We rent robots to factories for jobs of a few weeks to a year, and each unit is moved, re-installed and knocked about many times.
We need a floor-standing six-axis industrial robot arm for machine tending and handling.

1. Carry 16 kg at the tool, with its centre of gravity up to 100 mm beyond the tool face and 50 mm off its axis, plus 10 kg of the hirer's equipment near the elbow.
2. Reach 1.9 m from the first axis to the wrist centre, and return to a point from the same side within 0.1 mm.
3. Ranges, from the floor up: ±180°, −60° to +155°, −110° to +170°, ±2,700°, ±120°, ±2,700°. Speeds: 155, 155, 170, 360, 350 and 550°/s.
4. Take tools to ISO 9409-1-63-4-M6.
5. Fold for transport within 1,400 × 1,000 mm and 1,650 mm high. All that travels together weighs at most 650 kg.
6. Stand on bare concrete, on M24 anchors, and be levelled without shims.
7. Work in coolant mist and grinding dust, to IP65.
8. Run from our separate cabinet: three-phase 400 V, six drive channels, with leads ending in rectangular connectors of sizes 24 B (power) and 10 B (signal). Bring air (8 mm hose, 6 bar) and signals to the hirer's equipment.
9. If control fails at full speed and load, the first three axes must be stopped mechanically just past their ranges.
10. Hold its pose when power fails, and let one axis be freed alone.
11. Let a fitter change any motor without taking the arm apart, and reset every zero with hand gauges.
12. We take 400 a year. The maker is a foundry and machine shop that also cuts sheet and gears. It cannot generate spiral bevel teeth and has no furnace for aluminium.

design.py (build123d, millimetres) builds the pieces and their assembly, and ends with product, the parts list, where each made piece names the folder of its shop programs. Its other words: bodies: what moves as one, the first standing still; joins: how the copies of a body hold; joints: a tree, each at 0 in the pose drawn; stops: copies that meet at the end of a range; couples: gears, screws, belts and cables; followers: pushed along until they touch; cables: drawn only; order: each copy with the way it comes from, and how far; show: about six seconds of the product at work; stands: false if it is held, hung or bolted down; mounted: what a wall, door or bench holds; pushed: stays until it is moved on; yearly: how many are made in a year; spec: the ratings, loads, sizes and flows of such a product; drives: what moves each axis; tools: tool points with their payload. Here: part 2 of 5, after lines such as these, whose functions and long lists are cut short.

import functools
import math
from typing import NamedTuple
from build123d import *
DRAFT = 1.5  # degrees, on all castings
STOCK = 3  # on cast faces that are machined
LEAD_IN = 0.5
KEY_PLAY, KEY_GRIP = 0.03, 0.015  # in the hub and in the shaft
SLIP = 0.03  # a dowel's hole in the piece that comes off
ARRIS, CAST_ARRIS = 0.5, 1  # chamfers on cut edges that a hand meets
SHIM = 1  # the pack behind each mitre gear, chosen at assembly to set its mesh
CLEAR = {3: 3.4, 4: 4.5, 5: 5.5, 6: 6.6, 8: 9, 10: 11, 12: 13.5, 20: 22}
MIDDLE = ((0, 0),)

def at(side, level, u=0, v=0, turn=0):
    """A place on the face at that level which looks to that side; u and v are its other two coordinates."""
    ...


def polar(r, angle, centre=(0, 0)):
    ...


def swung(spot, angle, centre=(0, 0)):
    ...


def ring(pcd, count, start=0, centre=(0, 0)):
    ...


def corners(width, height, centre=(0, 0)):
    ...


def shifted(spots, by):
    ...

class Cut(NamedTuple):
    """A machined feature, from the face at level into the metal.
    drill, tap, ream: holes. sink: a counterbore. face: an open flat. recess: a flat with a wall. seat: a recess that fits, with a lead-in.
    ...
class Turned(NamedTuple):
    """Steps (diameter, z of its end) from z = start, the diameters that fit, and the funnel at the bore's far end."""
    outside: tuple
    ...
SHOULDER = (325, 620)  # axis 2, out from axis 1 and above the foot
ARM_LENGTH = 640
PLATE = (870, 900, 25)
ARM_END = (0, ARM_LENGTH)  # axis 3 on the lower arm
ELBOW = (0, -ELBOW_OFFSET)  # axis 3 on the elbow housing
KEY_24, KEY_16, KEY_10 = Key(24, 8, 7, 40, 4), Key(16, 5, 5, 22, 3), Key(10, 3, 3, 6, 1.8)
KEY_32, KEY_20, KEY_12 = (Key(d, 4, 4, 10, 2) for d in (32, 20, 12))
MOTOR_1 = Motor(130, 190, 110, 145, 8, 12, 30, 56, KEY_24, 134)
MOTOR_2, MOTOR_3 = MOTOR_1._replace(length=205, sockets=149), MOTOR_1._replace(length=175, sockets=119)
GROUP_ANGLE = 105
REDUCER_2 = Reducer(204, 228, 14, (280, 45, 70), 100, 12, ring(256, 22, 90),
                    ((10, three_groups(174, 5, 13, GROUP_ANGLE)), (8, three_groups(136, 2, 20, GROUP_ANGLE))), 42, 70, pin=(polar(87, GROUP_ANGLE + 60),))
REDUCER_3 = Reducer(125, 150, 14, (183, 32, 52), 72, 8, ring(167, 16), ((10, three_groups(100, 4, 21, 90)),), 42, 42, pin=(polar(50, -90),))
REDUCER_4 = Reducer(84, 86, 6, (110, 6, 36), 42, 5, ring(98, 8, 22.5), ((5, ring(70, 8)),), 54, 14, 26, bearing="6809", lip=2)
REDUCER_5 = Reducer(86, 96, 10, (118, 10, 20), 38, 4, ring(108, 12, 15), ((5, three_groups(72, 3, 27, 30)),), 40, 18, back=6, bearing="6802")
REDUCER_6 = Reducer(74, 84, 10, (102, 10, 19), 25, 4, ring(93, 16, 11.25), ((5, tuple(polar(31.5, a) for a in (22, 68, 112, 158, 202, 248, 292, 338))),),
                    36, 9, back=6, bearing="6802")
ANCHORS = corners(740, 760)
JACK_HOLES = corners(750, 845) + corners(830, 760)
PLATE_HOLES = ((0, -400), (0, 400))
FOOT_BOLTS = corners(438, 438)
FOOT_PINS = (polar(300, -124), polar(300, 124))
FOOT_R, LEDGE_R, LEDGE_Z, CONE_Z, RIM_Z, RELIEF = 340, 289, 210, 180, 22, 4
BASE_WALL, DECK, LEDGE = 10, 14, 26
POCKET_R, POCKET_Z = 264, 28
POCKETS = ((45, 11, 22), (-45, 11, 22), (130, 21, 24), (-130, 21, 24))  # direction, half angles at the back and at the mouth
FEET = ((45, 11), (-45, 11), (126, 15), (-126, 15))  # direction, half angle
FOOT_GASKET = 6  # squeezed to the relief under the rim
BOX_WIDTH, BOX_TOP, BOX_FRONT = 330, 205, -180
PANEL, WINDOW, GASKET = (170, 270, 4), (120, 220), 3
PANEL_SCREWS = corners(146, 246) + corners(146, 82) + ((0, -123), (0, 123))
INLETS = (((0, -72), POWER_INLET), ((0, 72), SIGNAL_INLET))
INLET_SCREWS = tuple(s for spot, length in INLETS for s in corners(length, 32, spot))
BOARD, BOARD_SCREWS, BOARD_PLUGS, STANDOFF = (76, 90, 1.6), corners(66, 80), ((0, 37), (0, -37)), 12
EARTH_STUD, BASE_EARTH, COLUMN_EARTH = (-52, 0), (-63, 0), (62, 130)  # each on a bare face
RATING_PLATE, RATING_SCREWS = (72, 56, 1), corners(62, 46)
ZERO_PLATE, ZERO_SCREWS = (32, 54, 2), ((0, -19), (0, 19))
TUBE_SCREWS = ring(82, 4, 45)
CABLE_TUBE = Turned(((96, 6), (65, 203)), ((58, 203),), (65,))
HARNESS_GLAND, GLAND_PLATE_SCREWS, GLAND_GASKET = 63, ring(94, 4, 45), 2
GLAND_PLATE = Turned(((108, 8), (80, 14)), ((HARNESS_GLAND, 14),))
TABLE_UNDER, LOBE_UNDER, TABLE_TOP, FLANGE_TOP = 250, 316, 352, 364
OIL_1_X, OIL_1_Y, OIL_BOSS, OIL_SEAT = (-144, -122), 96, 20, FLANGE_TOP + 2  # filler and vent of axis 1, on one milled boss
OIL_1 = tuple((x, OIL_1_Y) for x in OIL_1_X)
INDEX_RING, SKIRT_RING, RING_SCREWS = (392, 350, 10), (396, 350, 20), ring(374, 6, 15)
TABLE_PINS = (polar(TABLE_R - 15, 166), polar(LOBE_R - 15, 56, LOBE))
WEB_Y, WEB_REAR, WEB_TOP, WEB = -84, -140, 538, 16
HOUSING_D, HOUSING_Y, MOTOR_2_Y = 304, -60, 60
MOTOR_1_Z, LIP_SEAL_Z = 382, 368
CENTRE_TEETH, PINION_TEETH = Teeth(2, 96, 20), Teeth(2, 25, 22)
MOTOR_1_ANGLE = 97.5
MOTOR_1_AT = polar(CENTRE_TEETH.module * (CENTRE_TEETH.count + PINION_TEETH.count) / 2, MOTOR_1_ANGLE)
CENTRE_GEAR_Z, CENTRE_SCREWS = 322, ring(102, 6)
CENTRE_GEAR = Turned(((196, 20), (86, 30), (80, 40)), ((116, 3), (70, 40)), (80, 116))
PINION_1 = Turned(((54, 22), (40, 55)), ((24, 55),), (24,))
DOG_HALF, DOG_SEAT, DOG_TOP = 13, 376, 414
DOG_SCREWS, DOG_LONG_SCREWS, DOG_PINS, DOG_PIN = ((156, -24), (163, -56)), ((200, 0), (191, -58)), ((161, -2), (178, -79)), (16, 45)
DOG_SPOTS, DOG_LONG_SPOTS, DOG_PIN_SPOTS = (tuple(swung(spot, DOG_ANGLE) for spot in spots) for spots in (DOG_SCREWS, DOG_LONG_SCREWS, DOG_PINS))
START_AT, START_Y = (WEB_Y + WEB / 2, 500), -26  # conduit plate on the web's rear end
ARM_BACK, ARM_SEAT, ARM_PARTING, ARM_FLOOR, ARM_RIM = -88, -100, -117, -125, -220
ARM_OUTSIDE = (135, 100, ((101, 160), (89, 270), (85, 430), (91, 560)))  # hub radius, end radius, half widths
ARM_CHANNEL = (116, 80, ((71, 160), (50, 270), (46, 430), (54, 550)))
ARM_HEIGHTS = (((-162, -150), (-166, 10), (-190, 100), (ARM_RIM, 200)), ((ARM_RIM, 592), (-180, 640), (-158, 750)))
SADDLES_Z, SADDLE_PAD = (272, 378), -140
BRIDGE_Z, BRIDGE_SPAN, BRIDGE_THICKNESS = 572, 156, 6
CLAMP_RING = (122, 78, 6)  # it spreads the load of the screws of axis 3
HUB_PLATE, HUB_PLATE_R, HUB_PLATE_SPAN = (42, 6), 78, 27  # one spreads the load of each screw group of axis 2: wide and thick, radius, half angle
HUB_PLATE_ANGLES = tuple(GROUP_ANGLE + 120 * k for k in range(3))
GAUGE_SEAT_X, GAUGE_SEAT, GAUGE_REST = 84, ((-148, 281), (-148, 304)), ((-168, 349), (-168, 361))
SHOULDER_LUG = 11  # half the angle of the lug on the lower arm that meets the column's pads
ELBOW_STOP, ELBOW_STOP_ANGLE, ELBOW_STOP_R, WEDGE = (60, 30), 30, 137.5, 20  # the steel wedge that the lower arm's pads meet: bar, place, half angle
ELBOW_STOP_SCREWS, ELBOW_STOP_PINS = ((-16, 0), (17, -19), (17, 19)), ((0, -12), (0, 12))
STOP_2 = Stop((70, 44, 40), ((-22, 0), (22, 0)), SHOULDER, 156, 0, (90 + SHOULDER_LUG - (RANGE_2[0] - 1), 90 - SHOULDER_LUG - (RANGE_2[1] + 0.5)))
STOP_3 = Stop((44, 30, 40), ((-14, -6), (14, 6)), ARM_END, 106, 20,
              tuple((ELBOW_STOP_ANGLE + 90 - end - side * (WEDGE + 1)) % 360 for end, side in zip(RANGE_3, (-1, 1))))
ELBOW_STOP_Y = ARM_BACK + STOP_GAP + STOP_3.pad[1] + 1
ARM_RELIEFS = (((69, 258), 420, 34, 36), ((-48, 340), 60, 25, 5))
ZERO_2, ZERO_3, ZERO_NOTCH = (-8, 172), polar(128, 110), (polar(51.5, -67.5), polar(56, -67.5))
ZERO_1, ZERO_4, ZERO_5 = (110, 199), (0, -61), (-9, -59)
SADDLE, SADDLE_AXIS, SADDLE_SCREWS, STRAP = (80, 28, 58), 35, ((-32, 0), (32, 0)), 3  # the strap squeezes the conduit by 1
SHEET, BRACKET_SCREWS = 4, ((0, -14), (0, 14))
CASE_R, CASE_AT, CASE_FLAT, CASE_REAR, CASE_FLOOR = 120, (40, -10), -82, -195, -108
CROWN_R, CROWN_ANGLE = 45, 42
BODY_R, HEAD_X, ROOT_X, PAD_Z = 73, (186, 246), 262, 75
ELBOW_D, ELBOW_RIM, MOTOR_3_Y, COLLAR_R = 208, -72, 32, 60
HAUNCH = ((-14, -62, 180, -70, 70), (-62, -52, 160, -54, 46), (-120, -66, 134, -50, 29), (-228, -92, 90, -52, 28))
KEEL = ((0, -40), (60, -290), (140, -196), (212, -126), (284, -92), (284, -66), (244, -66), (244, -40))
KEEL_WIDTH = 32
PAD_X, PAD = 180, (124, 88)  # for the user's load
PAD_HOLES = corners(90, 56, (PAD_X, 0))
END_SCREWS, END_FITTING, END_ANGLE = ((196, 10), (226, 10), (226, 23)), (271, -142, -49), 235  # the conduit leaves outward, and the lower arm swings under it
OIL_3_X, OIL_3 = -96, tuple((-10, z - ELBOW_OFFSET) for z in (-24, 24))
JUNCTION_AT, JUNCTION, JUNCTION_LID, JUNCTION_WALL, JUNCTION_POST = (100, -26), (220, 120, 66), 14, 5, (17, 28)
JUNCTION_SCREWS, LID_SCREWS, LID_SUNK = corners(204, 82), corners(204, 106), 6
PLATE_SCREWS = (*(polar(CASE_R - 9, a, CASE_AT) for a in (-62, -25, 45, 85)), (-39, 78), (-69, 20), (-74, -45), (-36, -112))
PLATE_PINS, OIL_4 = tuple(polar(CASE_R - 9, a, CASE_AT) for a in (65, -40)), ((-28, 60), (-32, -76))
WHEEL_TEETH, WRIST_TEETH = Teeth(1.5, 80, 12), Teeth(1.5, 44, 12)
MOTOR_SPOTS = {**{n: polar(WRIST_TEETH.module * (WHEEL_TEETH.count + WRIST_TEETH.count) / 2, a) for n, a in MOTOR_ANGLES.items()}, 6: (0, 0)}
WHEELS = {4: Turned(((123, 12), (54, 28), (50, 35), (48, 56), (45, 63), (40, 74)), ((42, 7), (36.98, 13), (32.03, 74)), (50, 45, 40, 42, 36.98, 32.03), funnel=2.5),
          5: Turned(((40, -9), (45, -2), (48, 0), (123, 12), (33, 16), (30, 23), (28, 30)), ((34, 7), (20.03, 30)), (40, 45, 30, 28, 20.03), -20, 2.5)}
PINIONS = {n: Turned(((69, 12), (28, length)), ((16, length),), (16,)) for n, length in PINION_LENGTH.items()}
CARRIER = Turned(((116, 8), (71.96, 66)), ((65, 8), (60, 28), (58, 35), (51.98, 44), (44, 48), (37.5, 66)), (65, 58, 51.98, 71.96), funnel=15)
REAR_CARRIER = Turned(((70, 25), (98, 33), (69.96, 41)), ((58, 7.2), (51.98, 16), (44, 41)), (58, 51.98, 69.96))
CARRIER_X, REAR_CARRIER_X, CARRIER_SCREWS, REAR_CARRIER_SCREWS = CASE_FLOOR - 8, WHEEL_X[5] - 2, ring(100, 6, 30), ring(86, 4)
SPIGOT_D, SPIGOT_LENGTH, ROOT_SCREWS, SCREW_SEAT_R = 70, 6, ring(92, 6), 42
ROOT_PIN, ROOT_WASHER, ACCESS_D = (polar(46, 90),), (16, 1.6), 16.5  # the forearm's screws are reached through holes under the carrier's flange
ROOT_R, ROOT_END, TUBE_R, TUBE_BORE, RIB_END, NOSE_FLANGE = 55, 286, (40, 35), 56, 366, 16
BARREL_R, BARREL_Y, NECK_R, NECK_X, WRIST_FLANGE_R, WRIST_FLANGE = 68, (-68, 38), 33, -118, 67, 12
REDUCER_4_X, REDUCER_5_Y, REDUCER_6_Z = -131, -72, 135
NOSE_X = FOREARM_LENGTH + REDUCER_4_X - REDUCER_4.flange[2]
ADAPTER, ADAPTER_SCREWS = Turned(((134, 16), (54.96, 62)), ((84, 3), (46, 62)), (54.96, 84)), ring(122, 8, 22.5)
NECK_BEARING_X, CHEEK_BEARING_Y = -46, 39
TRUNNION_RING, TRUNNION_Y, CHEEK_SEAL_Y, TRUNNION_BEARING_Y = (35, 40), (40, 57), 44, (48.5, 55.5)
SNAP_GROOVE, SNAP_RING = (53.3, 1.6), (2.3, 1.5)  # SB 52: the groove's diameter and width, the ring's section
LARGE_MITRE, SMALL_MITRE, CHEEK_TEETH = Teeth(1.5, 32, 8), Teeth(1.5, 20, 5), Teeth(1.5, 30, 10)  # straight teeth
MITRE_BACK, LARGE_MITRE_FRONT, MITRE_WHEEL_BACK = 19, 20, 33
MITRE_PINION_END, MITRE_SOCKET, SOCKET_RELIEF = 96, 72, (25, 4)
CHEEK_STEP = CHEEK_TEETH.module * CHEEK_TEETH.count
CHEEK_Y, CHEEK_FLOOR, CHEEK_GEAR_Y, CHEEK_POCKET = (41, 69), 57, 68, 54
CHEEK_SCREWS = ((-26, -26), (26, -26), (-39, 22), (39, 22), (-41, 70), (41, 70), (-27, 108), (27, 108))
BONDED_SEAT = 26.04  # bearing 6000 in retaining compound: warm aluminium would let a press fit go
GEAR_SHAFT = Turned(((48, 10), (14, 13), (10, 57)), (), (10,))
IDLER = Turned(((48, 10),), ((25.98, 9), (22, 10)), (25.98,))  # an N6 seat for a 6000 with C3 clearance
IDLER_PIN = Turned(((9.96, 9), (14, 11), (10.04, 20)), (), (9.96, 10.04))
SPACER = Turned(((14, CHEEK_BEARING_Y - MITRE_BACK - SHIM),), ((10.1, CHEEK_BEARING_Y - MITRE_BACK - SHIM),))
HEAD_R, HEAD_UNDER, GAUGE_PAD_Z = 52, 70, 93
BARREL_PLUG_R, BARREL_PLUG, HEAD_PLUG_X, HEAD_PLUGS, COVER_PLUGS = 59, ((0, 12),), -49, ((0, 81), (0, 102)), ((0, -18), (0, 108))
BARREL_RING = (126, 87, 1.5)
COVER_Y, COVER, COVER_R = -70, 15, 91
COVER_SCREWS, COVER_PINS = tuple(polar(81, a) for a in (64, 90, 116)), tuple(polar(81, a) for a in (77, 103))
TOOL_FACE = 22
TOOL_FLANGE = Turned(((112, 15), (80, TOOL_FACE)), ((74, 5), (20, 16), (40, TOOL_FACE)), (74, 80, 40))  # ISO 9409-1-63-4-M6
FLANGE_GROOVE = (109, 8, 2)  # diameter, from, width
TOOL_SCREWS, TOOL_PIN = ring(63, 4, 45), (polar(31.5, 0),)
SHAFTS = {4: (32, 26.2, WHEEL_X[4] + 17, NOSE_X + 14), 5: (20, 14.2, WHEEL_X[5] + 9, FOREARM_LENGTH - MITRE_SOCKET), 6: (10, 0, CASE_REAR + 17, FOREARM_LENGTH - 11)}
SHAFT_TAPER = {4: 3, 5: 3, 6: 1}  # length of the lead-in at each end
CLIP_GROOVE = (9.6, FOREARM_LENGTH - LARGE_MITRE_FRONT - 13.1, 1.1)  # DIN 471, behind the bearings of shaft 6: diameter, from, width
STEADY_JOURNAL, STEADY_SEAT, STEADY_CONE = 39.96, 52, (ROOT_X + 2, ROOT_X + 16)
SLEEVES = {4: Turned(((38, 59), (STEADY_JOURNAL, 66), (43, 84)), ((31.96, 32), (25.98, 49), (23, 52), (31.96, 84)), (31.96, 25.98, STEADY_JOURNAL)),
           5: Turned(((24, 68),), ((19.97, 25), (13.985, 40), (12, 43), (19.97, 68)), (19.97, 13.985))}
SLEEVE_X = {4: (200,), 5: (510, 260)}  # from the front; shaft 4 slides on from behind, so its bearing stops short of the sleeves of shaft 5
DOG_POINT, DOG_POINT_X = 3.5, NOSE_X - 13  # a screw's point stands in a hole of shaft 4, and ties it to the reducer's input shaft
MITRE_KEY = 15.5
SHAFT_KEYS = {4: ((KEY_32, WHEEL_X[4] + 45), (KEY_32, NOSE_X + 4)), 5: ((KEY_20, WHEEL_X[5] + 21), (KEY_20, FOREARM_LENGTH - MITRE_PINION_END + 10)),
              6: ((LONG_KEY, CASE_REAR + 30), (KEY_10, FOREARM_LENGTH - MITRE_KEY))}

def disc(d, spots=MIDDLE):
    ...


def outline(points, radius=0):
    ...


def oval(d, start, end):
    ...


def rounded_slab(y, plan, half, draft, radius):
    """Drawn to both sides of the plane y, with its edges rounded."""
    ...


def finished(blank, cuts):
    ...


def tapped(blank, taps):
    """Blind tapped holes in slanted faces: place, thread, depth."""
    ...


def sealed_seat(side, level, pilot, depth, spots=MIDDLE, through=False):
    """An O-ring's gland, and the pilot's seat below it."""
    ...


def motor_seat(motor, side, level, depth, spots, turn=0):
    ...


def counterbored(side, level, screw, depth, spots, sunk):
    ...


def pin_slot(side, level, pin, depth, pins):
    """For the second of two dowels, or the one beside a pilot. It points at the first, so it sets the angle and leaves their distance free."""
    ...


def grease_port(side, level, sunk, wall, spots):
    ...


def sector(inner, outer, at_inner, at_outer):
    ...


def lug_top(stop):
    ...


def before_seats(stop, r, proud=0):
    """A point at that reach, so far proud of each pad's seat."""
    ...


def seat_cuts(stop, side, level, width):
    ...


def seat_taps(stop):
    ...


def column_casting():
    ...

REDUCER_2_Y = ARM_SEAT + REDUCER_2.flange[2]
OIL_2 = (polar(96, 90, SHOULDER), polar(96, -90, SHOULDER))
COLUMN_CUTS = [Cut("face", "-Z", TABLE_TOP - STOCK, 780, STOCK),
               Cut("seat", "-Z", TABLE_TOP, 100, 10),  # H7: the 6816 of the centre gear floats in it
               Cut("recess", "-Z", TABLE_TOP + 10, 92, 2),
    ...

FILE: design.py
COLUMN_HOLES = [*(Cut(kind, "-Z", TABLE_TOP, d, FLANGE_TOP - TABLE_TOP, spots, True)
                  for kind, d, spots in (("drill", CLEAR[8], (ZERO_1,)), ("ream", 8 + SLIP, TABLE_PINS[:1]))),
                Cut("tap", "-Z", TABLE_TOP, 10, OIL_SEAT - TABLE_TOP, OIL_1, True),
                Cut("tap", "+Z", MOTOR_1_Z, MOTOR_1.screw, 16, ring(MOTOR_1.pcd, 4, 45 + MOTOR_1_ANGLE, MOTOR_1_AT)),
                Cut("tap", "+Z", MOTOR_1_Z, 5, 13, (*GLAND_PLATE_SCREWS, COLUMN_EARTH)),
                Cut("tap", "+Z", DOG_SEAT, 12, DOG_SEAT - TABLE_TOP, DOG_SPOTS, True),
                Cut("drill", "+Z", DOG_SEAT, CLEAR[12], DOG_SEAT - TABLE_TOP, DOG_LONG_SPOTS, True),
                Cut("ream", "+Z", DOG_SEAT, DOG_PIN[0], 18, DOG_PIN_SPOTS),
                Cut("ream", "-Y", -33, 8, 30, shifted((ZERO_2,), SHOULDER), True),
                Cut("tap", "+Y", MOTOR_2_Y, 10, 26, OIL_2, True),
                Cut("tap", "-Y", REDUCER_2_Y, 12, 24, shifted(REDUCER_2.case_spots, SHOULDER)),
                Cut("tap", "-X", WEB_REAR, 6, 14, shifted(BRACKET_SCREWS, START_AT))]


def make_column():
    return tapped(finished(column_casting(), COLUMN_CUTS + COLUMN_HOLES), seat_taps(STOP_2))


def arm_plan(shape, grow):
    hub, end, waist = shape
    start, stop = polar(hub + grow, 20), polar(end + grow, -12, ARM_END)
    with BuildSketch() as plan:
        with BuildLine():
            side = Spline(start, *((x + grow, z) for x, z in waist), stop, tangents=(polar(1, 110), polar(1, 78)))
            mirror(side, Plane.YZ)
            ThreePointArc(start, (0, -hub - grow), (-start[0], start[1]))
            ThreePointArc(stop, (0, ARM_LENGTH + end + grow), (-stop[0], stop[1]))
        make_face()
    return plan.sketch


def shoulder_lug(inset):
    inner, outer = ([swung((r, -side * inset), 90 + side * SHOULDER_LUG) for side in (-1, 1)] for r in (STOP_2.reach + 2 + inset, STOP_2.reach + STOP_2.pad[0] + 2 - inset))
    return outline(inner + outer[::-1], 2)


def elbow_lug(inset):
    """Its back is an arc about axis 3, which covers the pads' outer screws and lets the wrist gear case pass"""
    inner, outer = (before_seats(STOP_3, r, STOCK - inset) for r in (STOP_3.reach - 1 + inset, STOP_3.reach + STOP_3.pad[0] + 1 - inset))
    with BuildSketch() as plan:
        with BuildLine():
            Polyline(outer[1], inner[1], inner[0], outer[0])
            RadiusArc(*outer, -math.dist(outer[0], STOP_3.centre))
        make_face()
        fillet(plan.vertices(), 1)
    return plan.sketch


@functools.cache
def lower_arm_casting():
    with BuildSketch(Plane.YZ) as above:
        with BuildLine():
            rise, fall = Spline(*ARM_HEIGHTS[0], tangents=((0, 1), (0, 1))), Spline(*ARM_HEIGHTS[1], tangents=((0, 1), (0, 1)))
            Line(rise @ 1, fall @ 0)
            Polyline(fall @ 1, (ARM_RIM - 20, (fall @ 1).Y), (ARM_RIM - 20, (rise @ 0).Y), rise @ 0)
        make_face()
    with BuildSketch() as spokes:
        Circle(50)
        with PolarLocations(77, 3, GROUP_ANGLE + 60):
            Rectangle(90, 34)
        fillet([v for v in spokes.vertices() if Vector(v).length < 51], 18)
    with BuildPart() as arm:
        loft([at("-Y", y) * arm_plan(ARM_OUTSIDE, grow) for y, grow in ((ARM_BACK, -4), (ARM_BACK - 3, -1), (ARM_PARTING, 0), (ARM_RIM - 5, -3))], ruled=True)
        loft([at("-Y", ARM_FLOOR) * arm_plan(ARM_CHANNEL, 0), at("-Y", ARM_RIM - 6) * arm_plan(ARM_CHANNEL, 4)], mode=Mode.SUBTRACT)
        fillet(arm.edges().filter_by_position(Axis.Y, ARM_FLOOR - 0.1, ARM_FLOOR + 0.1), 6)
        extrude(above.sketch, 150, both=True, mode=Mode.SUBTRACT)
        # Raised boss and spokes between the screw groups
        extrude(at("-Y", ARM_FLOOR) * spokes.sketch, 9, taper=15)
        for z in SADDLES_Z:
            extrude(at("-Y", ARM_FLOOR, 0, z) * outline(corners(116, 36)), ARM_FLOOR - SADDLE_PAD, taper=8)
        # Pockets between crossed ribs on the inner face
        for z in (294, 420):
            for turn in range(0, 360, 90):
                long, wide = (56, 46) if turn % 180 else (43, 53)
                triangle = outline(((11, 0), (long, -wide + 12), (long, wide - 12)), 7)
                extrude(at("-Y", ARM_BACK, 0, z, turn) * triangle, 22, taper=6, mode=Mode.SUBTRACT)
        for (x, z), r, depth, draft in ARM_RELIEFS:
            extrude(at("-Y", ARM_BACK, x + math.copysign(r, x), z) * disc(2 * r), depth, taper=draft, mode=Mode.SUBTRACT)
        for stop, plan in ((STOP_2, shoulder_lug), (STOP_3, elbow_lug)):
            loft([at("-Y", y) * plan(inset) for y, inset in ((ARM_BACK, 0), (lug_top(stop), 1))])
    return arm.part


def hub_plate_ends(angle=0):
    return tuple(polar(HUB_PLATE_R, angle + side * HUB_PLATE_SPAN) for side in (-1, 1))


BRIDGE_SCREWS = ((-BRIDGE_SPAN / 2, 0), (BRIDGE_SPAN / 2, 0))
ARM_SCREW_Y = ARM_FLOOR + 4
ARM_SCREWS = (*REDUCER_2.output_screws, *((d, shifted(spots, ARM_END)) for d, spots in REDUCER_3.output_screws))
LOWER_ARM_CUTS = [Cut("seat", "+Y", ARM_BACK, REDUCER_2.output, ARM_BACK - ARM_SEAT),
                  Cut("seat", "+Y", ARM_BACK, REDUCER_3.output, ARM_BACK - ARM_SEAT, (ARM_END,)),
                  *(pin_slot("+Y", ARM_SEAT, 8, 13, shifted((*MIDDLE, *r.pin), axis)) for r, axis in ((REDUCER_2, (0, 0)), (REDUCER_3, ARM_END))),
                  *(Cut("arc", "-Y", ARM_FLOOR, HUB_PLATE[0] + 1, ARM_SCREW_Y - ARM_FLOOR, hub_plate_ends(angle)) for angle in HUB_PLATE_ANGLES),
                  Cut("recess", "-Y", ARM_FLOOR, CLAMP_RING[0] + 2, ARM_SCREW_Y - ARM_FLOOR, (ARM_END,)),
                  *seat_cuts(STOP_3, "+Y", lug_top(STOP_3), 20),
                  Cut("slot", "+X", GAUGE_SEAT_X + 5, 18, 5, GAUGE_SEAT),
                  Cut("slot", "+X", GAUGE_SEAT_X + 5, 14, 7, GAUGE_REST)]
ARM_TIE_HOLES = Cut("drill", "-Y", ARM_FLOOR, 8.5, 15, tuple((0, z) for z in (247, 336, 460)), True)
LOWER_ARM_HOLES = [*(Cut("drill", "-Y", ARM_SCREW_Y, CLEAR[d], ARM_SEAT - ARM_SCREW_Y, spots, True) for d, spots in ARM_SCREWS),
                   Cut("tap", "-Y", ARM_RIM, 8, 16, shifted(BRIDGE_SCREWS, (0, BRIDGE_Z))),
                   Cut("tap", "-Y", ARM_RIM, 6, 12, corners(134, 110, (0, 325))),
                   Cut("tap", "+X", GAUGE_SEAT_X, 6, 12, GAUGE_SEAT),
                   Cut("ream", "+Y", lug_top(STOP_2), 8, 16, (ZERO_2,)),
                   Cut("ream", "+Y", lug_top(STOP_3), 8, lug_top(STOP_3) - ARM_FLOOR, (swung(ZERO_3, 160, ARM_END),), True),
                   Cut("tap", "-Y", SADDLE_PAD, 6, 16, tuple(s for z in SADDLES_Z for s in shifted(SADDLE_SCREWS, (0, z))))]


def make_lower_arm():
    return tapped(finished(lower_arm_casting(), [ARM_TIE_HOLES, *LOWER_ARM_CUTS, *LOWER_ARM_HOLES]), seat_taps(STOP_3))


def along_x(points):
    """A half section (x, radius) about the x axis."""
    return Plane.XZ * outline(((points[0][0], 0), *points, (points[-1][0], 0)))


def case_plan(inset=0):
    """The wrist gear case: round, but fuller where it holds the wheels and highest in the parting"""
    (y, z), r, corner = CASE_AT, CASE_R - inset, -CASE_FLAT - inset
    lean = math.sin(math.radians(CROWN_ANGLE))
    with BuildSketch() as plan:
        with BuildLine():
            far = ThreePointArc((y, z - r + 1), (y + r - 1, z), (y, z + r - 1))
            crown, lower = CenterArc((0, z + CASE_R - CROWN_R), CROWN_R - inset, 90, CROWN_ANGLE), CenterArc((0, z - r + corner), corner, 180, 90)
            flank = JernArc(crown @ 1, crown % 1, (corner + (crown @ 1).X) / (1 - lean), 90 - CROWN_ANGLE)
            Line(far @ 1, crown @ 0)
            Line(flank @ 1, lower @ 0)
            Line(lower @ 1, far @ 0)
        make_face()
    return plan.sketch


def haunch_plan(rear, front, near, far):
    return outline(((rear, 0), (rear + 6, near), (front - 6, near), (front, 0), (front + 6 * far / near, far), (rear - 6 * far / near, far)), 22)


def on_elbow_stop(spots):
    return tuple(swung((ELBOW_STOP_R + u, v), ELBOW_STOP_ANGLE, ELBOW) for u, v in spots)


def wedge_half_width(u):
    return (ELBOW_STOP_R + u) * math.tan(math.radians(WEDGE)) - STOP_3.offset / math.cos(math.radians(WEDGE))


WEDGE_PLAN = tuple((u, side * wedge_half_width(u)) for u, side in corners(ELBOW_STOP[0], 2))
ZERO_BOSS = shifted((polar(16, 237, ZERO_3), polar(20, 57, ZERO_3)), ELBOW)


@functools.cache
def elbow_skin():
    with BuildPart() as head:
        extrude(at("-Y", 0) * outline(corners(100, 148, (sum(HEAD_X) / 2, 0))), -CASE_FLAT + STOCK, both=True, taper=3)
        crown = ((HEAD_X[0] - 14, 70), (HEAD_X[0], 94), (HEAD_X[1] - 22, 94), (HEAD_X[1] - 2, 76))
        collar = ((HEAD_X[1], 62), (ROOT_X + STOCK - 1, COLLAR_R), (ROOT_X + STOCK, 30))
        revolve(along_x(crown + collar), Axis.X, mode=Mode.INTERSECT)
    with BuildPart() as skin:
        extrude(at("+X", CASE_REAR - STOCK) * case_plan(), 120)
        extrude(outline(((CASE_REAR - 10, -200), (CASE_FLOOR + 9, -200), (CASE_FLOOR + 14, 0), (CASE_FLOOR + 9, 200), (CASE_REAR - 10, 200))), 200, both=True, mode=Mode.INTERSECT)
        fillet([e for e in skin.edges() if e.center().X > CASE_FLOOR and abs(e.center().Y) > 1], 18)
        with BuildSketch(Plane.XZ):
            with BuildLine():
                waist = Spline((CASE_FLOOR - 2, BODY_R + 5), (-50, BODY_R + 1), (50, BODY_R), (HEAD_X[0] + 4, BODY_R + 0.5))
                Polyline(waist @ 1, ((waist @ 1).X, 0), ((waist @ 0).X, 0), waist @ 0)
            make_face()
        revolve(axis=Axis.X)
        add(head.part)
        extrude(at("-Y", 0) * outline(corners(PAD[0], 50, (PAD_X, PAD_Z + STOCK - 24)), 4), PAD[1] / 2, both=True, taper=DRAFT)
        for x, _ in shifted(JUNCTION_SCREWS[:2], JUNCTION_AT):  # feet for the junction box
            extrude(at("+Y", 0, x, JUNCTION_AT[1]) * outline(corners(24, 104), 8), -CASE_FLAT + STOCK, taper=DRAFT)
        loft([at("+Z", z) * haunch_plan(*row) for z, *row in HAUNCH])
        for side, length in (("-Y", STOCK - ELBOW_RIM), ("+Y", MOTOR_3_Y + STOCK)):
            extrude(at(side, 0, *ELBOW) * disc(ELBOW_D), length, taper=DRAFT)
        add(rounded_slab(0, outline(KEEL, 5), KEEL_WIDTH / 2, 3, 3))
        for boss in (outline(on_elbow_stop(WEDGE_PLAN), 4), oval(20, *ZERO_BOSS)):
            extrude(at("-Y", -10) * boss, STOCK - 10 - ELBOW_STOP_Y, taper=DRAFT)
    return skin.part


@functools.cache
def elbow_room():
    with BuildSketch() as hollow:
        add(outline(((-34, -20), (-62, -190), (66, -190), (158, -20)), 10))
        add(disc(196, (ELBOW,)), mode=Mode.SUBTRACT)
    with BuildPart() as room:
        loft([at("+X", x) * case_plan(inset) for x, inset in ((CASE_REAR - 10, 16), (CASE_FLOOR - 10, 16), (CASE_FLOOR - STOCK, 22))], ruled=True)
        extrude(at("+X", CASE_REAR - 10, *MOTOR_SPOTS[5]) * disc(75), CASE_FLOOR - 2 - CASE_REAR)
        revolve(along_x(((CASE_FLOOR - 10, 33), (CASE_FLOOR + 20, 33), (CASE_FLOOR + 26, BODY_R - 9), (200, BODY_R - 9), (ROOT_X - 23, 55), (ROOT_X - 23, 32), (ROOT_X + 10, 32))), Axis.X)
        extrude(at("-Y", 6, *ELBOW) * disc(REDUCER_3.body - 2 * STOCK), 90)
        extrude(at("-Y", ARM_SEAT + REDUCER_3.flange[2] - STOCK, *ELBOW) * disc(REDUCER_3.flange[0] - 4), 33)
        extrude(at("+Y", 0, *ELBOW) * disc(MOTOR_3.pilot - 2 * STOCK), 44)
        extrude(at("-Y", 18) * hollow.sketch, 56)
    return room.part


@functools.cache
def elbow_casting():
    with BuildPart() as elbow:
        add(elbow_skin())
        add(elbow_room(), mode=Mode.SUBTRACT)
    return elbow.part


REDUCER_3_Y = ARM_SEAT + REDUCER_3.flange[2]
KEEL_TIE_HOLES = Cut("drill", "+Y", KEEL_WIDTH / 2, 8.5, KEEL_WIDTH, ((272, -80), (119, -203)), True)  # they hold the casting on the mill
ELBOW_CUTS = [Cut("recess", "-Y", ELBOW_RIM - STOCK, 210, STOCK, (ELBOW,)),
              Cut("seat", "-Y", ELBOW_RIM, REDUCER_3.flange[0] + 2, REDUCER_3_Y - ELBOW_RIM, (ELBOW,)),
              *sealed_seat("-Y", REDUCER_3_Y, REDUCER_3.body, 22, (ELBOW,)),
              Cut("tap", "-Y", REDUCER_3_Y, 8, 18, shifted(REDUCER_3.case_spots, ELBOW)),
              Cut("face", "-Y", CASE_FLAT - STOCK, 130, STOCK, ((205, 0),)),
              Cut("tap", "-Y", CASE_FLAT, 6, 12, END_SCREWS),
              *(Cut("slot", "-Y", ELBOW_STOP_Y - STOCK, d, STOCK, ends) for d, ends in ((ELBOW_STOP[0] + 4, on_elbow_stop(((1, -36), (1, 36)))), (22, ZERO_BOSS))),
              Cut("tap", "-Y", ELBOW_STOP_Y, 10, 24, on_elbow_stop(ELBOW_STOP_SCREWS)),
              Cut("ream", "-Y", ELBOW_STOP_Y, 12, 22, on_elbow_stop(ELBOW_STOP_PINS)),
              Cut("ream", "-Y", ELBOW_STOP_Y, 8, 11, shifted((ZERO_3,), ELBOW)),
              Cut("recess", "+Y", MOTOR_3_Y + STOCK, 210, STOCK, (ELBOW,)),
              *motor_seat(MOTOR_3, "+Y", MOTOR_3_Y, 26, (ELBOW,)),
              Cut("face", "+Y", STOCK - CASE_FLAT, 300, STOCK, ((112, -15),)),
              Cut("tap", "+Y", -CASE_FLAT, 6, 12, shifted(JUNCTION_SCREWS, JUNCTION_AT)),
              Cut("face", "-X", CASE_REAR - STOCK, 2 * CASE_R + 40, STOCK, (CASE_AT,)),
              Cut("recess", "-X", CASE_FLOOR - 9, CARRIER.outside[0][0] + 2, 9),
              Cut("seat", "-X", CASE_FLOOR, 72, 24, through=True),
              Cut("drill", "-X", CASE_FLOOR, ACCESS_D, 25, ROOT_SCREWS, True),
              Cut("tap", "-X", CASE_REAR, 6, 14, PLATE_SCREWS),
              Cut("ream", "-X", CASE_REAR, 6, 10, PLATE_PINS),
              Cut("recess", "-X", OIL_3_X - 8, 18, 8, OIL_3),
              Cut("tap", "-X", OIL_3_X, 10, 12, OIL_3),
              Cut("drill", "-X", OIL_3_X, 6, 32, OIL_3, True),
              Cut("recess", "+X", ROOT_X + STOCK, 124, STOCK),
              Cut("seat", "+X", ROOT_X, SPIGOT_D, 23, through=True),
              Cut("back", "+X", ROOT_X - 20, 109, STOCK + 1),
              Cut("drill", "+X", ROOT_X, CLEAR[8], 20, ROOT_SCREWS, True),
              Cut("ream", "+X", ROOT_X, 6, 12, ROOT_PIN),
              Cut("face", "+Z", PAD_Z + STOCK + 1, 156, STOCK + 1, ((PAD_X, 0),)),
              Cut("tap", "+Z", PAD_Z, 6, 9, PAD_HOLES),
              *(Cut("rim", side, y, round(ELBOW_D - 2 * abs(y) * math.tan(math.radians(DRAFT)), 1), CAST_ARRIS, (ELBOW,)) for side, y in (("-Y", ELBOW_RIM), ("+Y", MOTOR_3_Y))),
              Cut("rim", "+X", ROOT_X, 2 * COLLAR_R, CAST_ARRIS)]
ELBOW_HOLES = [Cut("tap", "-X", CASE_FLOOR, 5, 10, CARRIER_SCREWS)]


def pad_plan():
    """The pad's top, which the draft narrows to both sides of the parting."""
    a, b, c, d = corners(PAD[0] - PAD[1] * math.tan(math.radians(DRAFT)), PAD[1], (PAD_X, 0))
    return outline((a, b, (PAD_X + PAD[0] / 2, 0), c, d, (PAD_X - PAD[0] / 2, 0)))


def make_elbow_housing():
    with BuildPart() as arris:
        under = at("+Z", PAD_Z - 2 * CAST_ARRIS) * offset(pad_plan(), CAST_ARRIS, kind=Kind.INTERSECTION, mode=Mode.PRIVATE)
        extrude(under, 3 * CAST_ARRIS)
        extrude(under, 3 * CAST_ARRIS, taper=45, mode=Mode.SUBTRACT)
    with BuildPart() as housing:
        add(finished(elbow_casting(), [KEEL_TIE_HOLES, *ELBOW_CUTS, *ELBOW_HOLES]))
        add(arris.part, mode=Mode.SUBTRACT)
    return housing.part


@functools.cache
def forearm_skin():
    nose_r, behind = REDUCER_4.flange[0] / 2, NOSE_X - NOSE_FLANGE - STOCK
    with BuildPart() as skin:
        start, spigot_r = ROOT_X - SPIGOT_LENGTH - STOCK, SPIGOT_D / 2 + STOCK
        spigot = ((start, 26), (start + 0.5, spigot_r), (ROOT_X - STOCK, spigot_r))
        root = ((ROOT_X - STOCK + 1, ROOT_R), (ROOT_END - 4, ROOT_R), (ROOT_END, ROOT_R - 4))
        tube = ((ROOT_END + 1, TUBE_R[0] + 3), (ROOT_END + 5, TUBE_R[0]), (behind - 5, TUBE_R[1]), (behind, TUBE_R[1] + 4))
        nose = ((behind + 1, nose_r), (NOSE_X + STOCK - 1, nose_r), (NOSE_X + STOCK, 26))
        revolve(along_x(spigot + root + tube + nose), Axis.X)
        extrude(at("-Y", 0) * outline(corners(12, 20, (NOSE_X - 9, ZERO_4[1] + 4))), 7, both=True, taper=3)  # calibration lug
        rib = ((ROOT_END - 4, 30), (ROOT_END - 4, 52), (RIB_END, 41), (RIB_END + 4, 30))
        for side in (-1, 1):
            extrude(at("-Y", 0) * outline([(x, side * r) for x, r in rib]), 4, both=True, taper=10)
            for z in (-23, 23):
                loft([at("+X", x, 0, z) * outline(((20 * side, -5), (reach * side, -3), (reach * side, 3), (20 * side, 5))) for x, reach in ((ROOT_END - 4, 46), (RIB_END, 34.5))])
    return skin.part

@functools.cache
def forearm_casting():
    with BuildPart() as forearm:
        add(forearm_skin())
        land_r, bore_r = STEADY_SEAT / 2 - STOCK, TUBE_BORE / 2
        revolve(along_x(((ROOT_X - 20, land_r), (STEADY_CONE[0], land_r), (STEADY_CONE[1], bore_r), (NOSE_X + 20, bore_r))), Axis.X, mode=Mode.SUBTRACT)
    return forearm.part


FOREARM_CUTS = [Cut("face", "-X", ROOT_X - SPIGOT_LENGTH - STOCK, 80, STOCK),
                *(Cut("spigot", "-X", ROOT_X - SPIGOT_LENGTH, d, SPIGOT_LENGTH) for d in (100, 85, SPIGOT_D - 0.04)),
                Cut("seat", "-X", ROOT_X - SPIGOT_LENGTH, STEADY_SEAT, STEADY_CONE[1] - ROOT_X + SPIGOT_LENGTH, through=True),
                Cut("tap", "-X", ROOT_X, 8, 17, ROOT_SCREWS),
                Cut("ream", "-X", ROOT_X, 6 + SLIP, 10, ROOT_PIN),
                Cut("face", "+X", NOSE_X + STOCK, 114, STOCK),
                Cut("seat", "+X", NOSE_X, REDUCER_4.body, 7),
                Cut("drill", "+X", NOSE_X, CLEAR[5], NOSE_FLANGE + STOCK, REDUCER_4.case_spots, True),
                Cut("ream", "+X", NOSE_X - 3, 4, 12, (ZERO_4,), True)]


def make_forearm():
    with BuildPart() as forearm:
        add(finished(forearm_casting(), FOREARM_CUTS))
        revolve(Plane.XZ * outline(corners(4, 20, (NOSE_X - NOSE_FLANGE - 2, SCREW_SEAT_R + 10))), Axis.X, mode=Mode.SUBTRACT)  # seat for the screw heads
    return forearm.part


@functools.cache
def wrist_skin():
    with BuildPart() as skin:
        extrude(at("-Y", 0) * disc(2 * BARREL_R), STOCK - BARREL_Y[0], taper=1)
        extrude(at("+Y", 0) * disc(2 * BARREL_R), BARREL_Y[1], taper=19)
        fillet(skin.edges().filter_by(GeomType.CIRCLE).sort_by(Axis.Y)[-1], 10)
        extrude(at("+Y", BARREL_Y[1]) * disc(TRUNNION_RING[0] + 2 * STOCK), TRUNNION_Y[1] + STOCK - BARREL_Y[1], taper=DRAFT)
        revolve(along_x(((NECK_X - STOCK, 22), (NECK_X - STOCK + 1.2, WRIST_FLANGE_R), (NECK_X + WRIST_FLANGE, WRIST_FLANGE_R), (NECK_X + WRIST_FLANGE + 1, 50), (-88, NECK_R), (-40, NECK_R))), Axis.X)
        fillet(skin.edges().filter_by_position(Axis.X, NECK_X + WRIST_FLANGE + 0.5, -87), 12)
    return skin.part


@functools.cache
def wrist_room():
    with BuildPart() as room:
        extrude(at("-Y", 29) * disc(REDUCER_5.body - 2 * STOCK), 110)
        fillet(room.edges().sort_by(Axis.Y)[-1], 6)
        extrude(at("-X", -41) * disc(66), 20, mode=Mode.SUBTRACT)
        extrude(at("-X", 0) * disc(46), 130)
    return room.part


@functools.cache
def wrist_casting():
    with BuildPart() as body:
        add(wrist_skin())
        add(wrist_room(), mode=Mode.SUBTRACT)
    return body.part


REDUCER_5_SEAT = REDUCER_5_Y + REDUCER_5.flange[2]
WRIST_CUTS = [Cut("face", "-X", NECK_X - STOCK, 2 * WRIST_FLANGE_R + 4, STOCK),
              Cut("seat", "-X", NECK_X, 55, NECK_BEARING_X - NECK_X),
              Cut("recess", "-X", NECK_BEARING_X, 51.5, 12, through=True),
              Cut("tap", "-X", NECK_X, 5, WRIST_FLANGE + 1, ADAPTER_SCREWS, True),
              Cut("face", "-Y", BARREL_Y[0] - STOCK, 2 * BARREL_R + 2, STOCK),
              Cut("recess", "-Y", BARREL_Y[0], REDUCER_5.flange[0] + 2, REDUCER_5_SEAT - BARREL_Y[0]),
              Cut("recess", "-Y", BARREL_Y[0], BARREL_RING[0] + 0.4, BARREL_RING[2]),
              *sealed_seat("-Y", REDUCER_5_SEAT, REDUCER_5.body, 19),
              Cut("tap", "-Y", REDUCER_5_SEAT, 4, 10, REDUCER_5.case_spots),
              Cut("recess", "+Y", TRUNNION_Y[1] + STOCK, 44, STOCK),
              Cut("spigot", "+Y", TRUNNION_Y[1], TRUNNION_RING[0] - 0.05, TRUNNION_Y[1] - TRUNNION_Y[0]),
              Cut("drill", "+Y", TRUNNION_Y[1], 22, 28, through=True),
              Cut("seat", "+Y", TRUNNION_Y[1], BONDED_SEAT, TRUNNION_Y[1] - CHEEK_BEARING_Y),
              *grease_port("+Z", BARREL_PLUG_R, 9, 15, BARREL_PLUG),
              *grease_port("-Z", -BARREL_PLUG_R, 9, 15, BARREL_PLUG),
              Cut("ream", "+Z", BARREL_R, 4, 10, (ZERO_5,), True)]


def make_wrist_body():
    return finished(wrist_casting(), WRIST_CUTS)


def cheek_plan():
    with BuildSketch() as plan:
        with BuildLine():
            below = ThreePointArc(polar(46, 185), (0, -46), polar(46, -5))
            above = ThreePointArc((HEAD_R, HEAD_UNDER), (43, 101), (22, 120)), ThreePointArc((-22, 120), (-43, 101), (-HEAD_R, HEAD_UNDER))
            ThreePointArc(above[0] @ 1, (0, 125), above[1] @ 0)
            Line(below @ 1, above[0] @ 0)
            Line(above[1] @ 1, below @ 0)
        make_face()
    return plan.sketch


def cover_plan():
    with BuildSketch() as plan:
        with BuildLine():
            below = ThreePointArc(polar(48, 190), (0, -48), polar(48, -10))
            side = TangentArc(below @ 1, (44, COVER_R + 2), tangent=below % 1)
            mirror(side, Plane.YZ)
            Line(side @ 1, (-44, COVER_R + 2))
        make_face()
        Circle(COVER_R, mode=Mode.INTERSECT)
        fillet([v for v in plan.vertices() if v.Y > 60 and abs(v.X) > 30], 6)
    return plan.sketch


REDUCER_6_SEAT = REDUCER_6_Z - REDUCER_6.flange[2]


@functools.cache
def tilting_casting():
    with BuildPart() as cheek:
        extrude(at("-Y", CHEEK_Y[1] + 5) * cheek_plan(), 35)
        extrude(at("+X", 0) * outline(((CHEEK_Y[0] + 1.5, -47), (CHEEK_Y[1] + 1.5, -47), (CHEEK_Y[1] + 4, HEAD_UNDER), (CHEEK_Y[1] + 2.5, 126), (CHEEK_Y[0] + 0.5, 126), (CHEEK_Y[0] - 1, HEAD_UNDER))),
                60, both=True, mode=Mode.INTERSECT)
    with BuildPart() as block:
        extrude(at("+Z", HEAD_UNDER) * outline(corners(90, 36, (0, COVER_Y - STOCK + 18)), 3), 24, taper=DRAFT)
        extrude(at("-Z", HEAD_UNDER) * outline(corners(90, 36, (0, STOCK - COVER_Y - 18)), 3), 10, taper=DRAFT)
        extrude(at("-Y", 0) * disc(2 * COVER_R), 80, mode=Mode.INTERSECT)
        extrude(at("-Y", 0) * disc(2 * HEAD_UNDER - 1), 80, mode=Mode.SUBTRACT)
    with BuildPart() as housing:
        extrude(at("+Z", HEAD_UNDER) * disc(2 * HEAD_R), REDUCER_6_SEAT + STOCK - HEAD_UNDER, taper=1.2)
        add([cheek.part, block.part])
        extrude(at("+Z", HEAD_UNDER + 10) * outline(corners(50, 9, (0, ZERO_5[1])), 2), GAUGE_PAD_Z + 2 - HEAD_UNDER - 10, taper=DRAFT)  # gauge pad
        extrude(at("+Z", HEAD_UNDER) * outline(corners(78, 30, (0, 36))), 36, taper=DRAFT)
        extrude(at("-Z", REDUCER_6_SEAT + STOCK) * disc(46), 41, taper=3, mode=Mode.SUBTRACT)
    return housing.part


CHEEK_AXES = tuple((0, k * CHEEK_STEP) for k in range(3))
TILTING_CUTS = [Cut("face", "+Y", CHEEK_Y[1] + 4, 190, 4, ((0, 40),)),
                Cut("recess", "+Y", CHEEK_Y[1], CHEEK_POCKET, CHEEK_Y[1] - CHEEK_FLOOR, CHEEK_AXES[1:]),
                Cut("recess", "+Y", CHEEK_Y[1], 44, CHEEK_Y[1] - CHEEK_Y[0] + 1, through=True),
                Cut("seat", "+Y", CHEEK_Y[1], 52.03, CHEEK_Y[1] - TRUNNION_BEARING_Y[0]),
                Cut("seat", "+Y", TRUNNION_BEARING_Y[0], 49.96, TRUNNION_BEARING_Y[0] - CHEEK_SEAL_Y),
                Cut("back", "+Y", TRUNNION_BEARING_Y[1] + SNAP_GROOVE[1], *SNAP_GROOVE),
                Cut("ream", "+Y", CHEEK_FLOOR, 10, 17, CHEEK_AXES[1:2], True),
                Cut("drill", "+Y", CHEEK_FLOOR, 22, 40, CHEEK_AXES[2:], True),
                Cut("seat", "+Y", CHEEK_FLOOR, BONDED_SEAT, CHEEK_FLOOR - CHEEK_BEARING_Y, CHEEK_AXES[2:]),
                Cut("tap", "+Y", CHEEK_Y[1], 4, 10, CHEEK_SCREWS),
                Cut("face", "-Y", COVER_Y - STOCK, 110, STOCK, ((0, 76),)),
                Cut("tap", "-Y", COVER_Y, 6, 14, COVER_SCREWS),
                Cut("ream", "-Y", COVER_Y, 6, 10, COVER_PINS),
                Cut("recess", "+Z", 126, 2 * HEAD_R - 1, 126 - REDUCER_6_SEAT),
                Cut("seat", "+Z", REDUCER_6_SEAT, REDUCER_6.body, 7),
                Cut("recess", "+Z", REDUCER_6_SEAT - 7, 50, 35),
                Cut("tap", "+Z", REDUCER_6_SEAT, 4, 9, REDUCER_6.case_spots),
                Cut("slot", "+Z", REDUCER_6_SEAT, 4, 9, ZERO_NOTCH),
                Cut("slot", "+Z", GAUGE_PAD_Z + 2, 10, 2, ((-26, ZERO_5[1]), (26, ZERO_5[1]))),
                *grease_port("-X", HEAD_PLUG_X, 4, 25, HEAD_PLUGS)]
TILTING_HOLES = [Cut("ream", "+Z", GAUGE_PAD_Z, 4, GAUGE_PAD_Z - HEAD_UNDER + 2, (ZERO_5,), True)]


def make_tilting_housing():
    return finished(tilting_casting(), TILTING_CUTS + TILTING_HOLES)


# ---------------------------------------------------------------- turned pieces and gears

def step_points(steps, start, sign):
    """Corners (radius, z) of outside (sign 1) or inside (-1) steps, with a lead-in on each edge that stands out."""
    points, z = [], start
    for k, (d, end) in enumerate(steps):
        r = d / 2
        free = [j in (-1, len(steps)) or sign * (d - steps[j][0]) > 2 * LEAD_IN for j in (k - 1, k + 1)]
        points += [(r - sign * LEAD_IN, z), (r, z + LEAD_IN)] if free[0] else [(r, z)]
        points += [(r, end - LEAD_IN), (r - sign * LEAD_IN, end)] if free[1] else [(r, end)]
        z = end
    return points


def half_section(spec):
    inside = step_points(spec.inside, spec.start, -1) or [(0, spec.start), (0, spec.outside[-1][1])]
    if spec.inside:
        r, end = spec.inside[-1][0] / 2, spec.inside[-1][1]
        inside[-2:] = (r, end - spec.funnel), (r + spec.funnel, end)
    return step_points(spec.outside, spec.start, 1), inside


def turned(spec):
    outside, inside = half_section(spec)
    with BuildPart() as piece:
        revolve(Plane.XZ * outline(outside + inside[::-1]), Axis.Z)
    return piece.part


BACKLASH = 0.1


def half_tooth(module, count, r):
    """Half the angle that a 20 degree involute tooth takes at radius r."""
    def involute(radius):
        angle = math.acos(min(1, module * count / 2 * math.cos(math.radians(20)) / radius))
        return math.tan(angle) - angle

    return math.degrees((math.pi * module / 2 - BACKLASH) / (module * count) + involute(module * count / 2) - involute(r))


def tooth_gaps(teeth):
    m, count, _ = teeth
    radii = [m * (count / 2 + h) for h in (-1.25, -0.8, 0, 1.1)]
    with BuildSketch() as gap:
        with BuildLine():
            flanks = [[polar(r, 180 / count + side * (180 / count - half_tooth(m, count, r))) for r in radii] for side in (-1, 1)]
            for flank in flanks:
                Line(*flank[:2])
                ThreePointArc(*flank[1:])
            Line(flanks[0][0], flanks[1][0])
            Line(flanks[0][-1], flanks[1][-1])
        make_face()
    return [Rot(0, 0, 360 * k / count) * gap.face() for k in range(count)]


def keyway_reach(key):
    return key.shaft / 2 + key.height - key.sunk + 0.2


def keyway(key):
    return outline(corners(keyway_reach(key), key.width + KEY_PLAY, (keyway_reach(key) / 2, 0)))


def make_key(key, tight=0):
    with BuildPart() as piece:
        with BuildSketch():
            SlotOverall(key.length, key.width + tight)
        extrude(amount=key.height)
    return piece.part


def key_at(key, z):
    return at("+X", key.shaft / 2 - key.sunk, 0, z, 90)


def spur_gear(spec, teeth, key=None):
    with BuildPart() as gear:
        add(turned(spec))
        extrude(tooth_gaps(teeth), teeth.width, dir=(0, 0, 1), mode=Mode.SUBTRACT)
        if key:
            extrude(keyway(key), spec.outside[-1][1], mode=Mode.SUBTRACT)
    return gear.part


CENTRE_GEAR_CUTS = [Cut("drill", "+Z", CENTRE_TEETH.width, CLEAR[6], CENTRE_TEETH.width, CENTRE_SCREWS, True)]
CABLE_TUBE_CUTS = [Cut("drill", "-Z", 0, CLEAR[5], 6, TUBE_SCREWS, True)]
GLAND_PLATE_CUTS = [Cut("drill", "-Z", 0, CLEAR[5], GLAND_PLATE.outside[0][1], GLAND_PLATE_SCREWS, True)]
CARRIER_CUTS = [Cut("drill", "-Z", 0, CLEAR[5], 8, CARRIER_SCREWS, True)]
REAR_CARRIER_CUTS = [Cut("drill", "-Z", REAR_CARRIER.outside[0][1], CLEAR[5], 8, REAR_CARRIER_SCREWS, True)]
ADAPTER_CUTS = [*counterbored("+Z", 16, 5, 16, REDUCER_4.output_screws[0][1], 6), Cut("drill", "+Z", 16, CLEAR[5], 16, ADAPTER_SCREWS, True), Cut("ream", "+Z", 16, 4, 16, (ZERO_4,), True)]
TOOL_FLANGE_CUTS = [*counterbored("+Z", TOOL_FACE, 5, 17, REDUCER_6.output_screws[0][1], 8), Cut("tap", "+Z", TOOL_FACE, 6, 17, TOOL_SCREWS, True),
                    Cut("ream", "+Z", TOOL_FACE, 6, 17, TOOL_PIN, True)]
GEAR_SHAFT_KEY = CHEEK_GEAR_Y - MITRE_KEY


def make_centre_gear():
    return finished(spur_gear(CENTRE_GEAR, CENTRE_TEETH), CENTRE_GEAR_CUTS)


def make_pinion_1():
    return spur_gear(PINION_1, PINION_TEETH, KEY_24)


def make_pinion_4():
    return spur_gear(PINIONS[4], WRIST_TEETH, KEY_16)


def make_pinion_5():
    return spur_gear(PINIONS[5], WRIST_TEETH, KEY_16)


def make_wheel_4():
    return spur_gear(WHEELS[4], WHEEL_TEETH, KEY_32)


def make_wheel_5():
    return spur_gear(WHEELS[5], WHEEL_TEETH, KEY_20)


def make_gear_shaft():
    with BuildPart() as shaft:
        add(spur_gear(GEAR_SHAFT, CHEEK_TEETH))
        add(key_at(KEY_10, GEAR_SHAFT_KEY) * make_key(KEY_10), mode=Mode.SUBTRACT)
    return shaft.part


def make_idler():
    return spur_gear(IDLER, CHEEK_TEETH)


def make_idler_pin():
    return turned(IDLER_PIN)


def make_spacer():
    return turned(SPACER)


def make_cable_tube():
    return finished(turned(CABLE_TUBE), CABLE_TUBE_CUTS)


def make_gland_plate():
    return finished(turned(GLAND_PLATE), GLAND_PLATE_CUTS)


def make_bearing_carrier():
    return finished(turned(CARRIER), CARRIER_CUTS)


def make_rear_carrier():
    return finished(turned(REAR_CARRIER), REAR_CARRIER_CUTS)


def make_wrist_adapter():
    return finished(turned(ADAPTER), ADAPTER_CUTS)


def make_tool_flange():
    d, start, width = FLANGE_GROOVE
    with BuildPart() as flange:
        add(finished(turned(TOOL_FLANGE), TOOL_FLANGE_CUTS))
        add(stack((d + 10, start, start + width), bore=d), mode=Mode.SUBTRACT)
    return flange.part


# Mitre gears have their apex at the origin; the first step carries the teeth
SMALL_MITRE_BLANK = Turned(((31, MITRE_BACK),), ((20, 12.5), (9.98, MITRE_BACK)), (9.98,), 10.5)
MITRE_WHEEL_BLANK = Turned(((50, 30), (30, MITRE_WHEEL_BACK - SHIM)), ((34.5, LARGE_MITRE_FRONT), (11.98, MITRE_WHEEL_BACK - SHIM)), (11.98,), 17.5)
MITRE_PINION_BLANK = Turned(((50, 30), (36, -NECK_BEARING_X - SHIM), (30, MITRE_PINION_END)),
                            ((34.5, LARGE_MITRE_FRONT), (22.02, LARGE_MITRE_FRONT + 12), (17, MITRE_SOCKET), (19.98, MITRE_PINION_END)), (30, 22.02, 19.98), 17.5)


def mitre_section(spec, teeth):
    outside, inside = half_section(spec)
    slope = math.tan(math.pi / 4 + math.atan(math.sqrt(2) / teeth.count))
    tip = spec.outside[0][0] / 2
    return [(spec.start * slope, spec.start), (tip, tip / slope), *outside[2:]], inside


def mitre_gap(teeth):
    """One flank of a gap on the back cone, from the root up: across and above the pitch line."""
    m, virtual = teeth.module, teeth.count * math.sqrt(2)
    flank = [polar(r, 180 / virtual - half_tooth(m, virtual, r)) for r in (m * (virtual / 2 + h) for h in (-0.72, 0.2, 1.2))]
    return [(0, -1.3 * m), *((across, along - m * virtual / 2) for along, across in flank)]


def mitre_gear(spec, teeth, key=None):
    outside, inside = mitre_section(spec, teeth)
    pitch_r, sections = teeth.module * teeth.count / 2, []
    for size in (0.6, 1.3):
        root, *flank = [(size * t, size * h) for t, h in mitre_gap(teeth)]
        other = [(-t, h) for t, h in flank]
        with BuildSketch(Plane((size * pitch_r, 0, size * pitch_r), x_dir=(0, -1, 0), z_dir=(1, 0, 1))) as section:
            with BuildLine():
                ThreePointArc(*flank)
                ThreePointArc(*other)
                ThreePointArc(flank[0], root, other[0])
                Line(flank[-1], other[-1])
            make_face()
        sections.append(section.sketch)
    with BuildPart() as gear:
        revolve(Plane.XZ * outline(outside + inside[::-1]), Axis.Z)
        gap = loft(sections, ruled=True, mode=Mode.PRIVATE)
        with PolarLocations(0, teeth.count):
            add(gap, mode=Mode.SUBTRACT)
        if key:
            extrude(keyway(key), spec.outside[-1][1], mode=Mode.SUBTRACT)
    return gear.part


def make_small_mitre():
    return mitre_gear(SMALL_MITRE_BLANK, SMALL_MITRE, KEY_10)


def make_mitre_wheel():
    return mitre_gear(MITRE_WHEEL_BLANK, LARGE_MITRE, KEY_12)


def make_mitre_pinion():
    with BuildPart() as pinion:
        add(mitre_gear(MITRE_PINION_BLANK, LARGE_MITRE))
        extrude(at("+Z", MITRE_SOCKET) * disc(SOCKET_RELIEF[0]), SOCKET_RELIEF[1], mode=Mode.SUBTRACT)
        extrude(at("+Z", MITRE_SOCKET) * keyway(KEY_20), MITRE_PINION_END - MITRE_SOCKET, mode=Mode.SUBTRACT)
    return pinion.part


def tube_ends(n, k):
    """Where that length of the shaft begins and ends; the lengths are counted from the front."""
    ends = [SHAFTS[n][3], *(x + SLEEVES[n].inside[step][1] for x in SLEEVE_X.get(n, ()) for step in (2, 0)), SHAFTS[n][2]]
    return ends[2 * k + 1], ends[2 * k]


def tube_keys(n, k):
    start, end = tube_ends(n, k)
    return [(key, x) for key, x in SHAFT_KEYS[n] if start < x < end]


SHAFT_4_HOLES = [Cut("drill", "-X", -SHAFTS[4][0] / 2, DOG_POINT + 0.1, 3.5, ((0, DOG_POINT_X),), True)]


def drive_shaft(n, k=0):
    (d, bore, *_), (start, end), taper = SHAFTS[n], tube_ends(n, k), SHAFT_TAPER[n]
    r = d / 2
    with BuildPart() as shaft:
        revolve(Plane.XZ * outline(((bore / 2, start), (r - LEAD_IN, start), (r, start + taper), (r, end - taper), (r - LEAD_IN, end), (bore / 2, end))), Axis.Z)
        for key, z in tube_keys(n, k):
            add(key_at(key, z) * make_key(key), mode=Mode.SUBTRACT)
        if not bore:
            add(stack((d + 2, CLIP_GROOVE[1], CLIP_GROOVE[1] + CLIP_GROOVE[2]), bore=CLIP_GROOVE[0]), mode=Mode.SUBTRACT)
    return shaft.part


def make_shaft_4():
    return finished(drive_shaft(4), SHAFT_4_HOLES)


def make_shaft_4_tail():
    return drive_shaft(4, 1)


def make_shaft_5():
    return drive_shaft(5)


def make_shaft_5_middle():
    return drive_shaft(5, 1)


def make_shaft_5_tail():
    return drive_shaft(5, 2)


def make_shaft_6():
    return drive_shaft(6)


def make_sleeve_4():
    return turned(SLEEVES[4])


def make_sleeve_5():
    return turned(SLEEVES[5])


# ---------------------------------------------------------------- plate and sheet

def plate(plan, thickness, *holes):
    """A flat piece on z = 0; holes are pairs of diameter and spots."""
    with BuildPart() as piece:
        extrude(plan, thickness)
        for d, spots in holes:
            extrude(disc(d, spots), thickness, mode=Mode.SUBTRACT)
    return piece.part


def oblong(size, radius, *holes):
    return plate(outline(corners(*size[:2]), radius), size[2], *holes)


def chamfered(blank):
    """The edges of its upper face are broken."""
    with BuildPart() as piece:
        add(blank)
        chamfer(piece.edges().group_by(Axis.Z)[-1], ARRIS)
    return piece.part


MOUNTING_PLATE_CUTS = [Cut("tap", "+Z", PLATE[2], 20, PLATE[2], FOOT_BOLTS, True), Cut("tap", "+Z", PLATE[2], 16, PLATE[2], JACK_HOLES, True),
                       Cut("ream", "+Z", PLATE[2], 12, PLATE[2], FOOT_PINS, True)]


def mounting_plate_blank():
    return oblong(PLATE, 12, (26, ANCHORS + PLATE_HOLES))


def make_mounting_plate():
    return finished(chamfered(mounting_plate_blank()), MOUNTING_PLATE_CUTS)


AIR_INLET, AIR_THREAD = (48, 0), 16
PANEL_CUTS = [Cut("tap", "+Z", PANEL[2], 4, PANEL[2], INLET_SCREWS, True), Cut("drill", "+Z", PANEL[2], 4.2, PANEL[2], BOARD_SCREWS, True)]


def panel_blank():
    with BuildPart() as panel:
        add(oblong(PANEL, 8, (CLEAR[5], (*PANEL_SCREWS, EARTH_STUD)), (AIR_THREAD + 0.5, (AIR_INLET,))))
        extrude([outline(corners(length - 18, 35, spot), 3).face() for spot, length in INLETS], PANEL[2], mode=Mode.SUBTRACT)
    return panel.part


def make_connector_panel():
    return finished(panel_blank(), PANEL_CUTS)


def make_panel_gasket():
    with BuildPart() as gasket:
        add(oblong((*PANEL[:2], GASKET), 8, (CLEAR[5], PANEL_SCREWS)))
        extrude(outline(corners(*WINDOW), 12), GASKET, mode=Mode.SUBTRACT)
    return gasket.part


def make_foot_gasket():
    """It follows the rim and the connector box, and passes behind the feet."""
    with BuildSketch() as inside:
        Circle(FOOT_R - 15)
        add([Rot(0, 0, way) * sector(POCKET_R - 13, FOOT_R + 40, back + 2.3, mouth + 2.3) for way, back, mouth in POCKETS], mode=Mode.SUBTRACT)
        add(outline(corners(208, BOX_WIDTH - 2 * BASE_WALL + 1, (BOX_FRONT - 103, 0)), 6))
    with BuildSketch() as plan:
        Circle(FOOT_R - 2)
        add(outline(corners(220, BOX_WIDTH - 1, (BOX_FRONT - 109, 0)), 8))
        add([inside.sketch, *(Rot(0, 0, way) * sector(POCKET_R + 2, FOOT_R + 20, half + 0.4, half + 0.4) for way, half in FEET)], mode=Mode.SUBTRACT)
    return plate(plan.sketch, FOOT_GASKET)


def make_gland_gasket():
    return plate(disc(GLAND_PLATE.outside[0][0]), GLAND_GASKET, (76, MIDDLE), (CLEAR[5], GLAND_PLATE_SCREWS))


def make_brake_board():
    return oblong(BOARD, 0, (3.2, BOARD_SCREWS))


def make_rating_plate():
    return oblong(RATING_PLATE, 3, (CLEAR[3], RATING_SCREWS))


def make_zero_plate():
    return oblong(ZERO_PLATE, 2, (CLEAR[4], ZERO_SCREWS))


def make_index_ring():
    return finished(plate(disc(INDEX_RING[0]), INDEX_RING[2], (INDEX_RING[1], MIDDLE)), INDEX_RING_CUTS)


def make_skirt_ring():
    return finished(plate(disc(SKIRT_RING[0]), SKIRT_RING[2], (SKIRT_RING[1], MIDDLE)), SKIRT_RING_CUTS + SKIRT_RING_RIMS)


INDEX_RING_CUTS, SKIRT_RING_CUTS = ([Cut("drill", "+Z", t, CLEAR[6], t, RING_SCREWS, True)] for t in (INDEX_RING[2], SKIRT_RING[2]))
SKIRT_RING_RIMS = [Cut("rim", side, level, SKIRT_RING[0], ARRIS) for side, level in (("+Z", SKIRT_RING[2]), ("-Z", 0))]
DOG_SUNK = 13
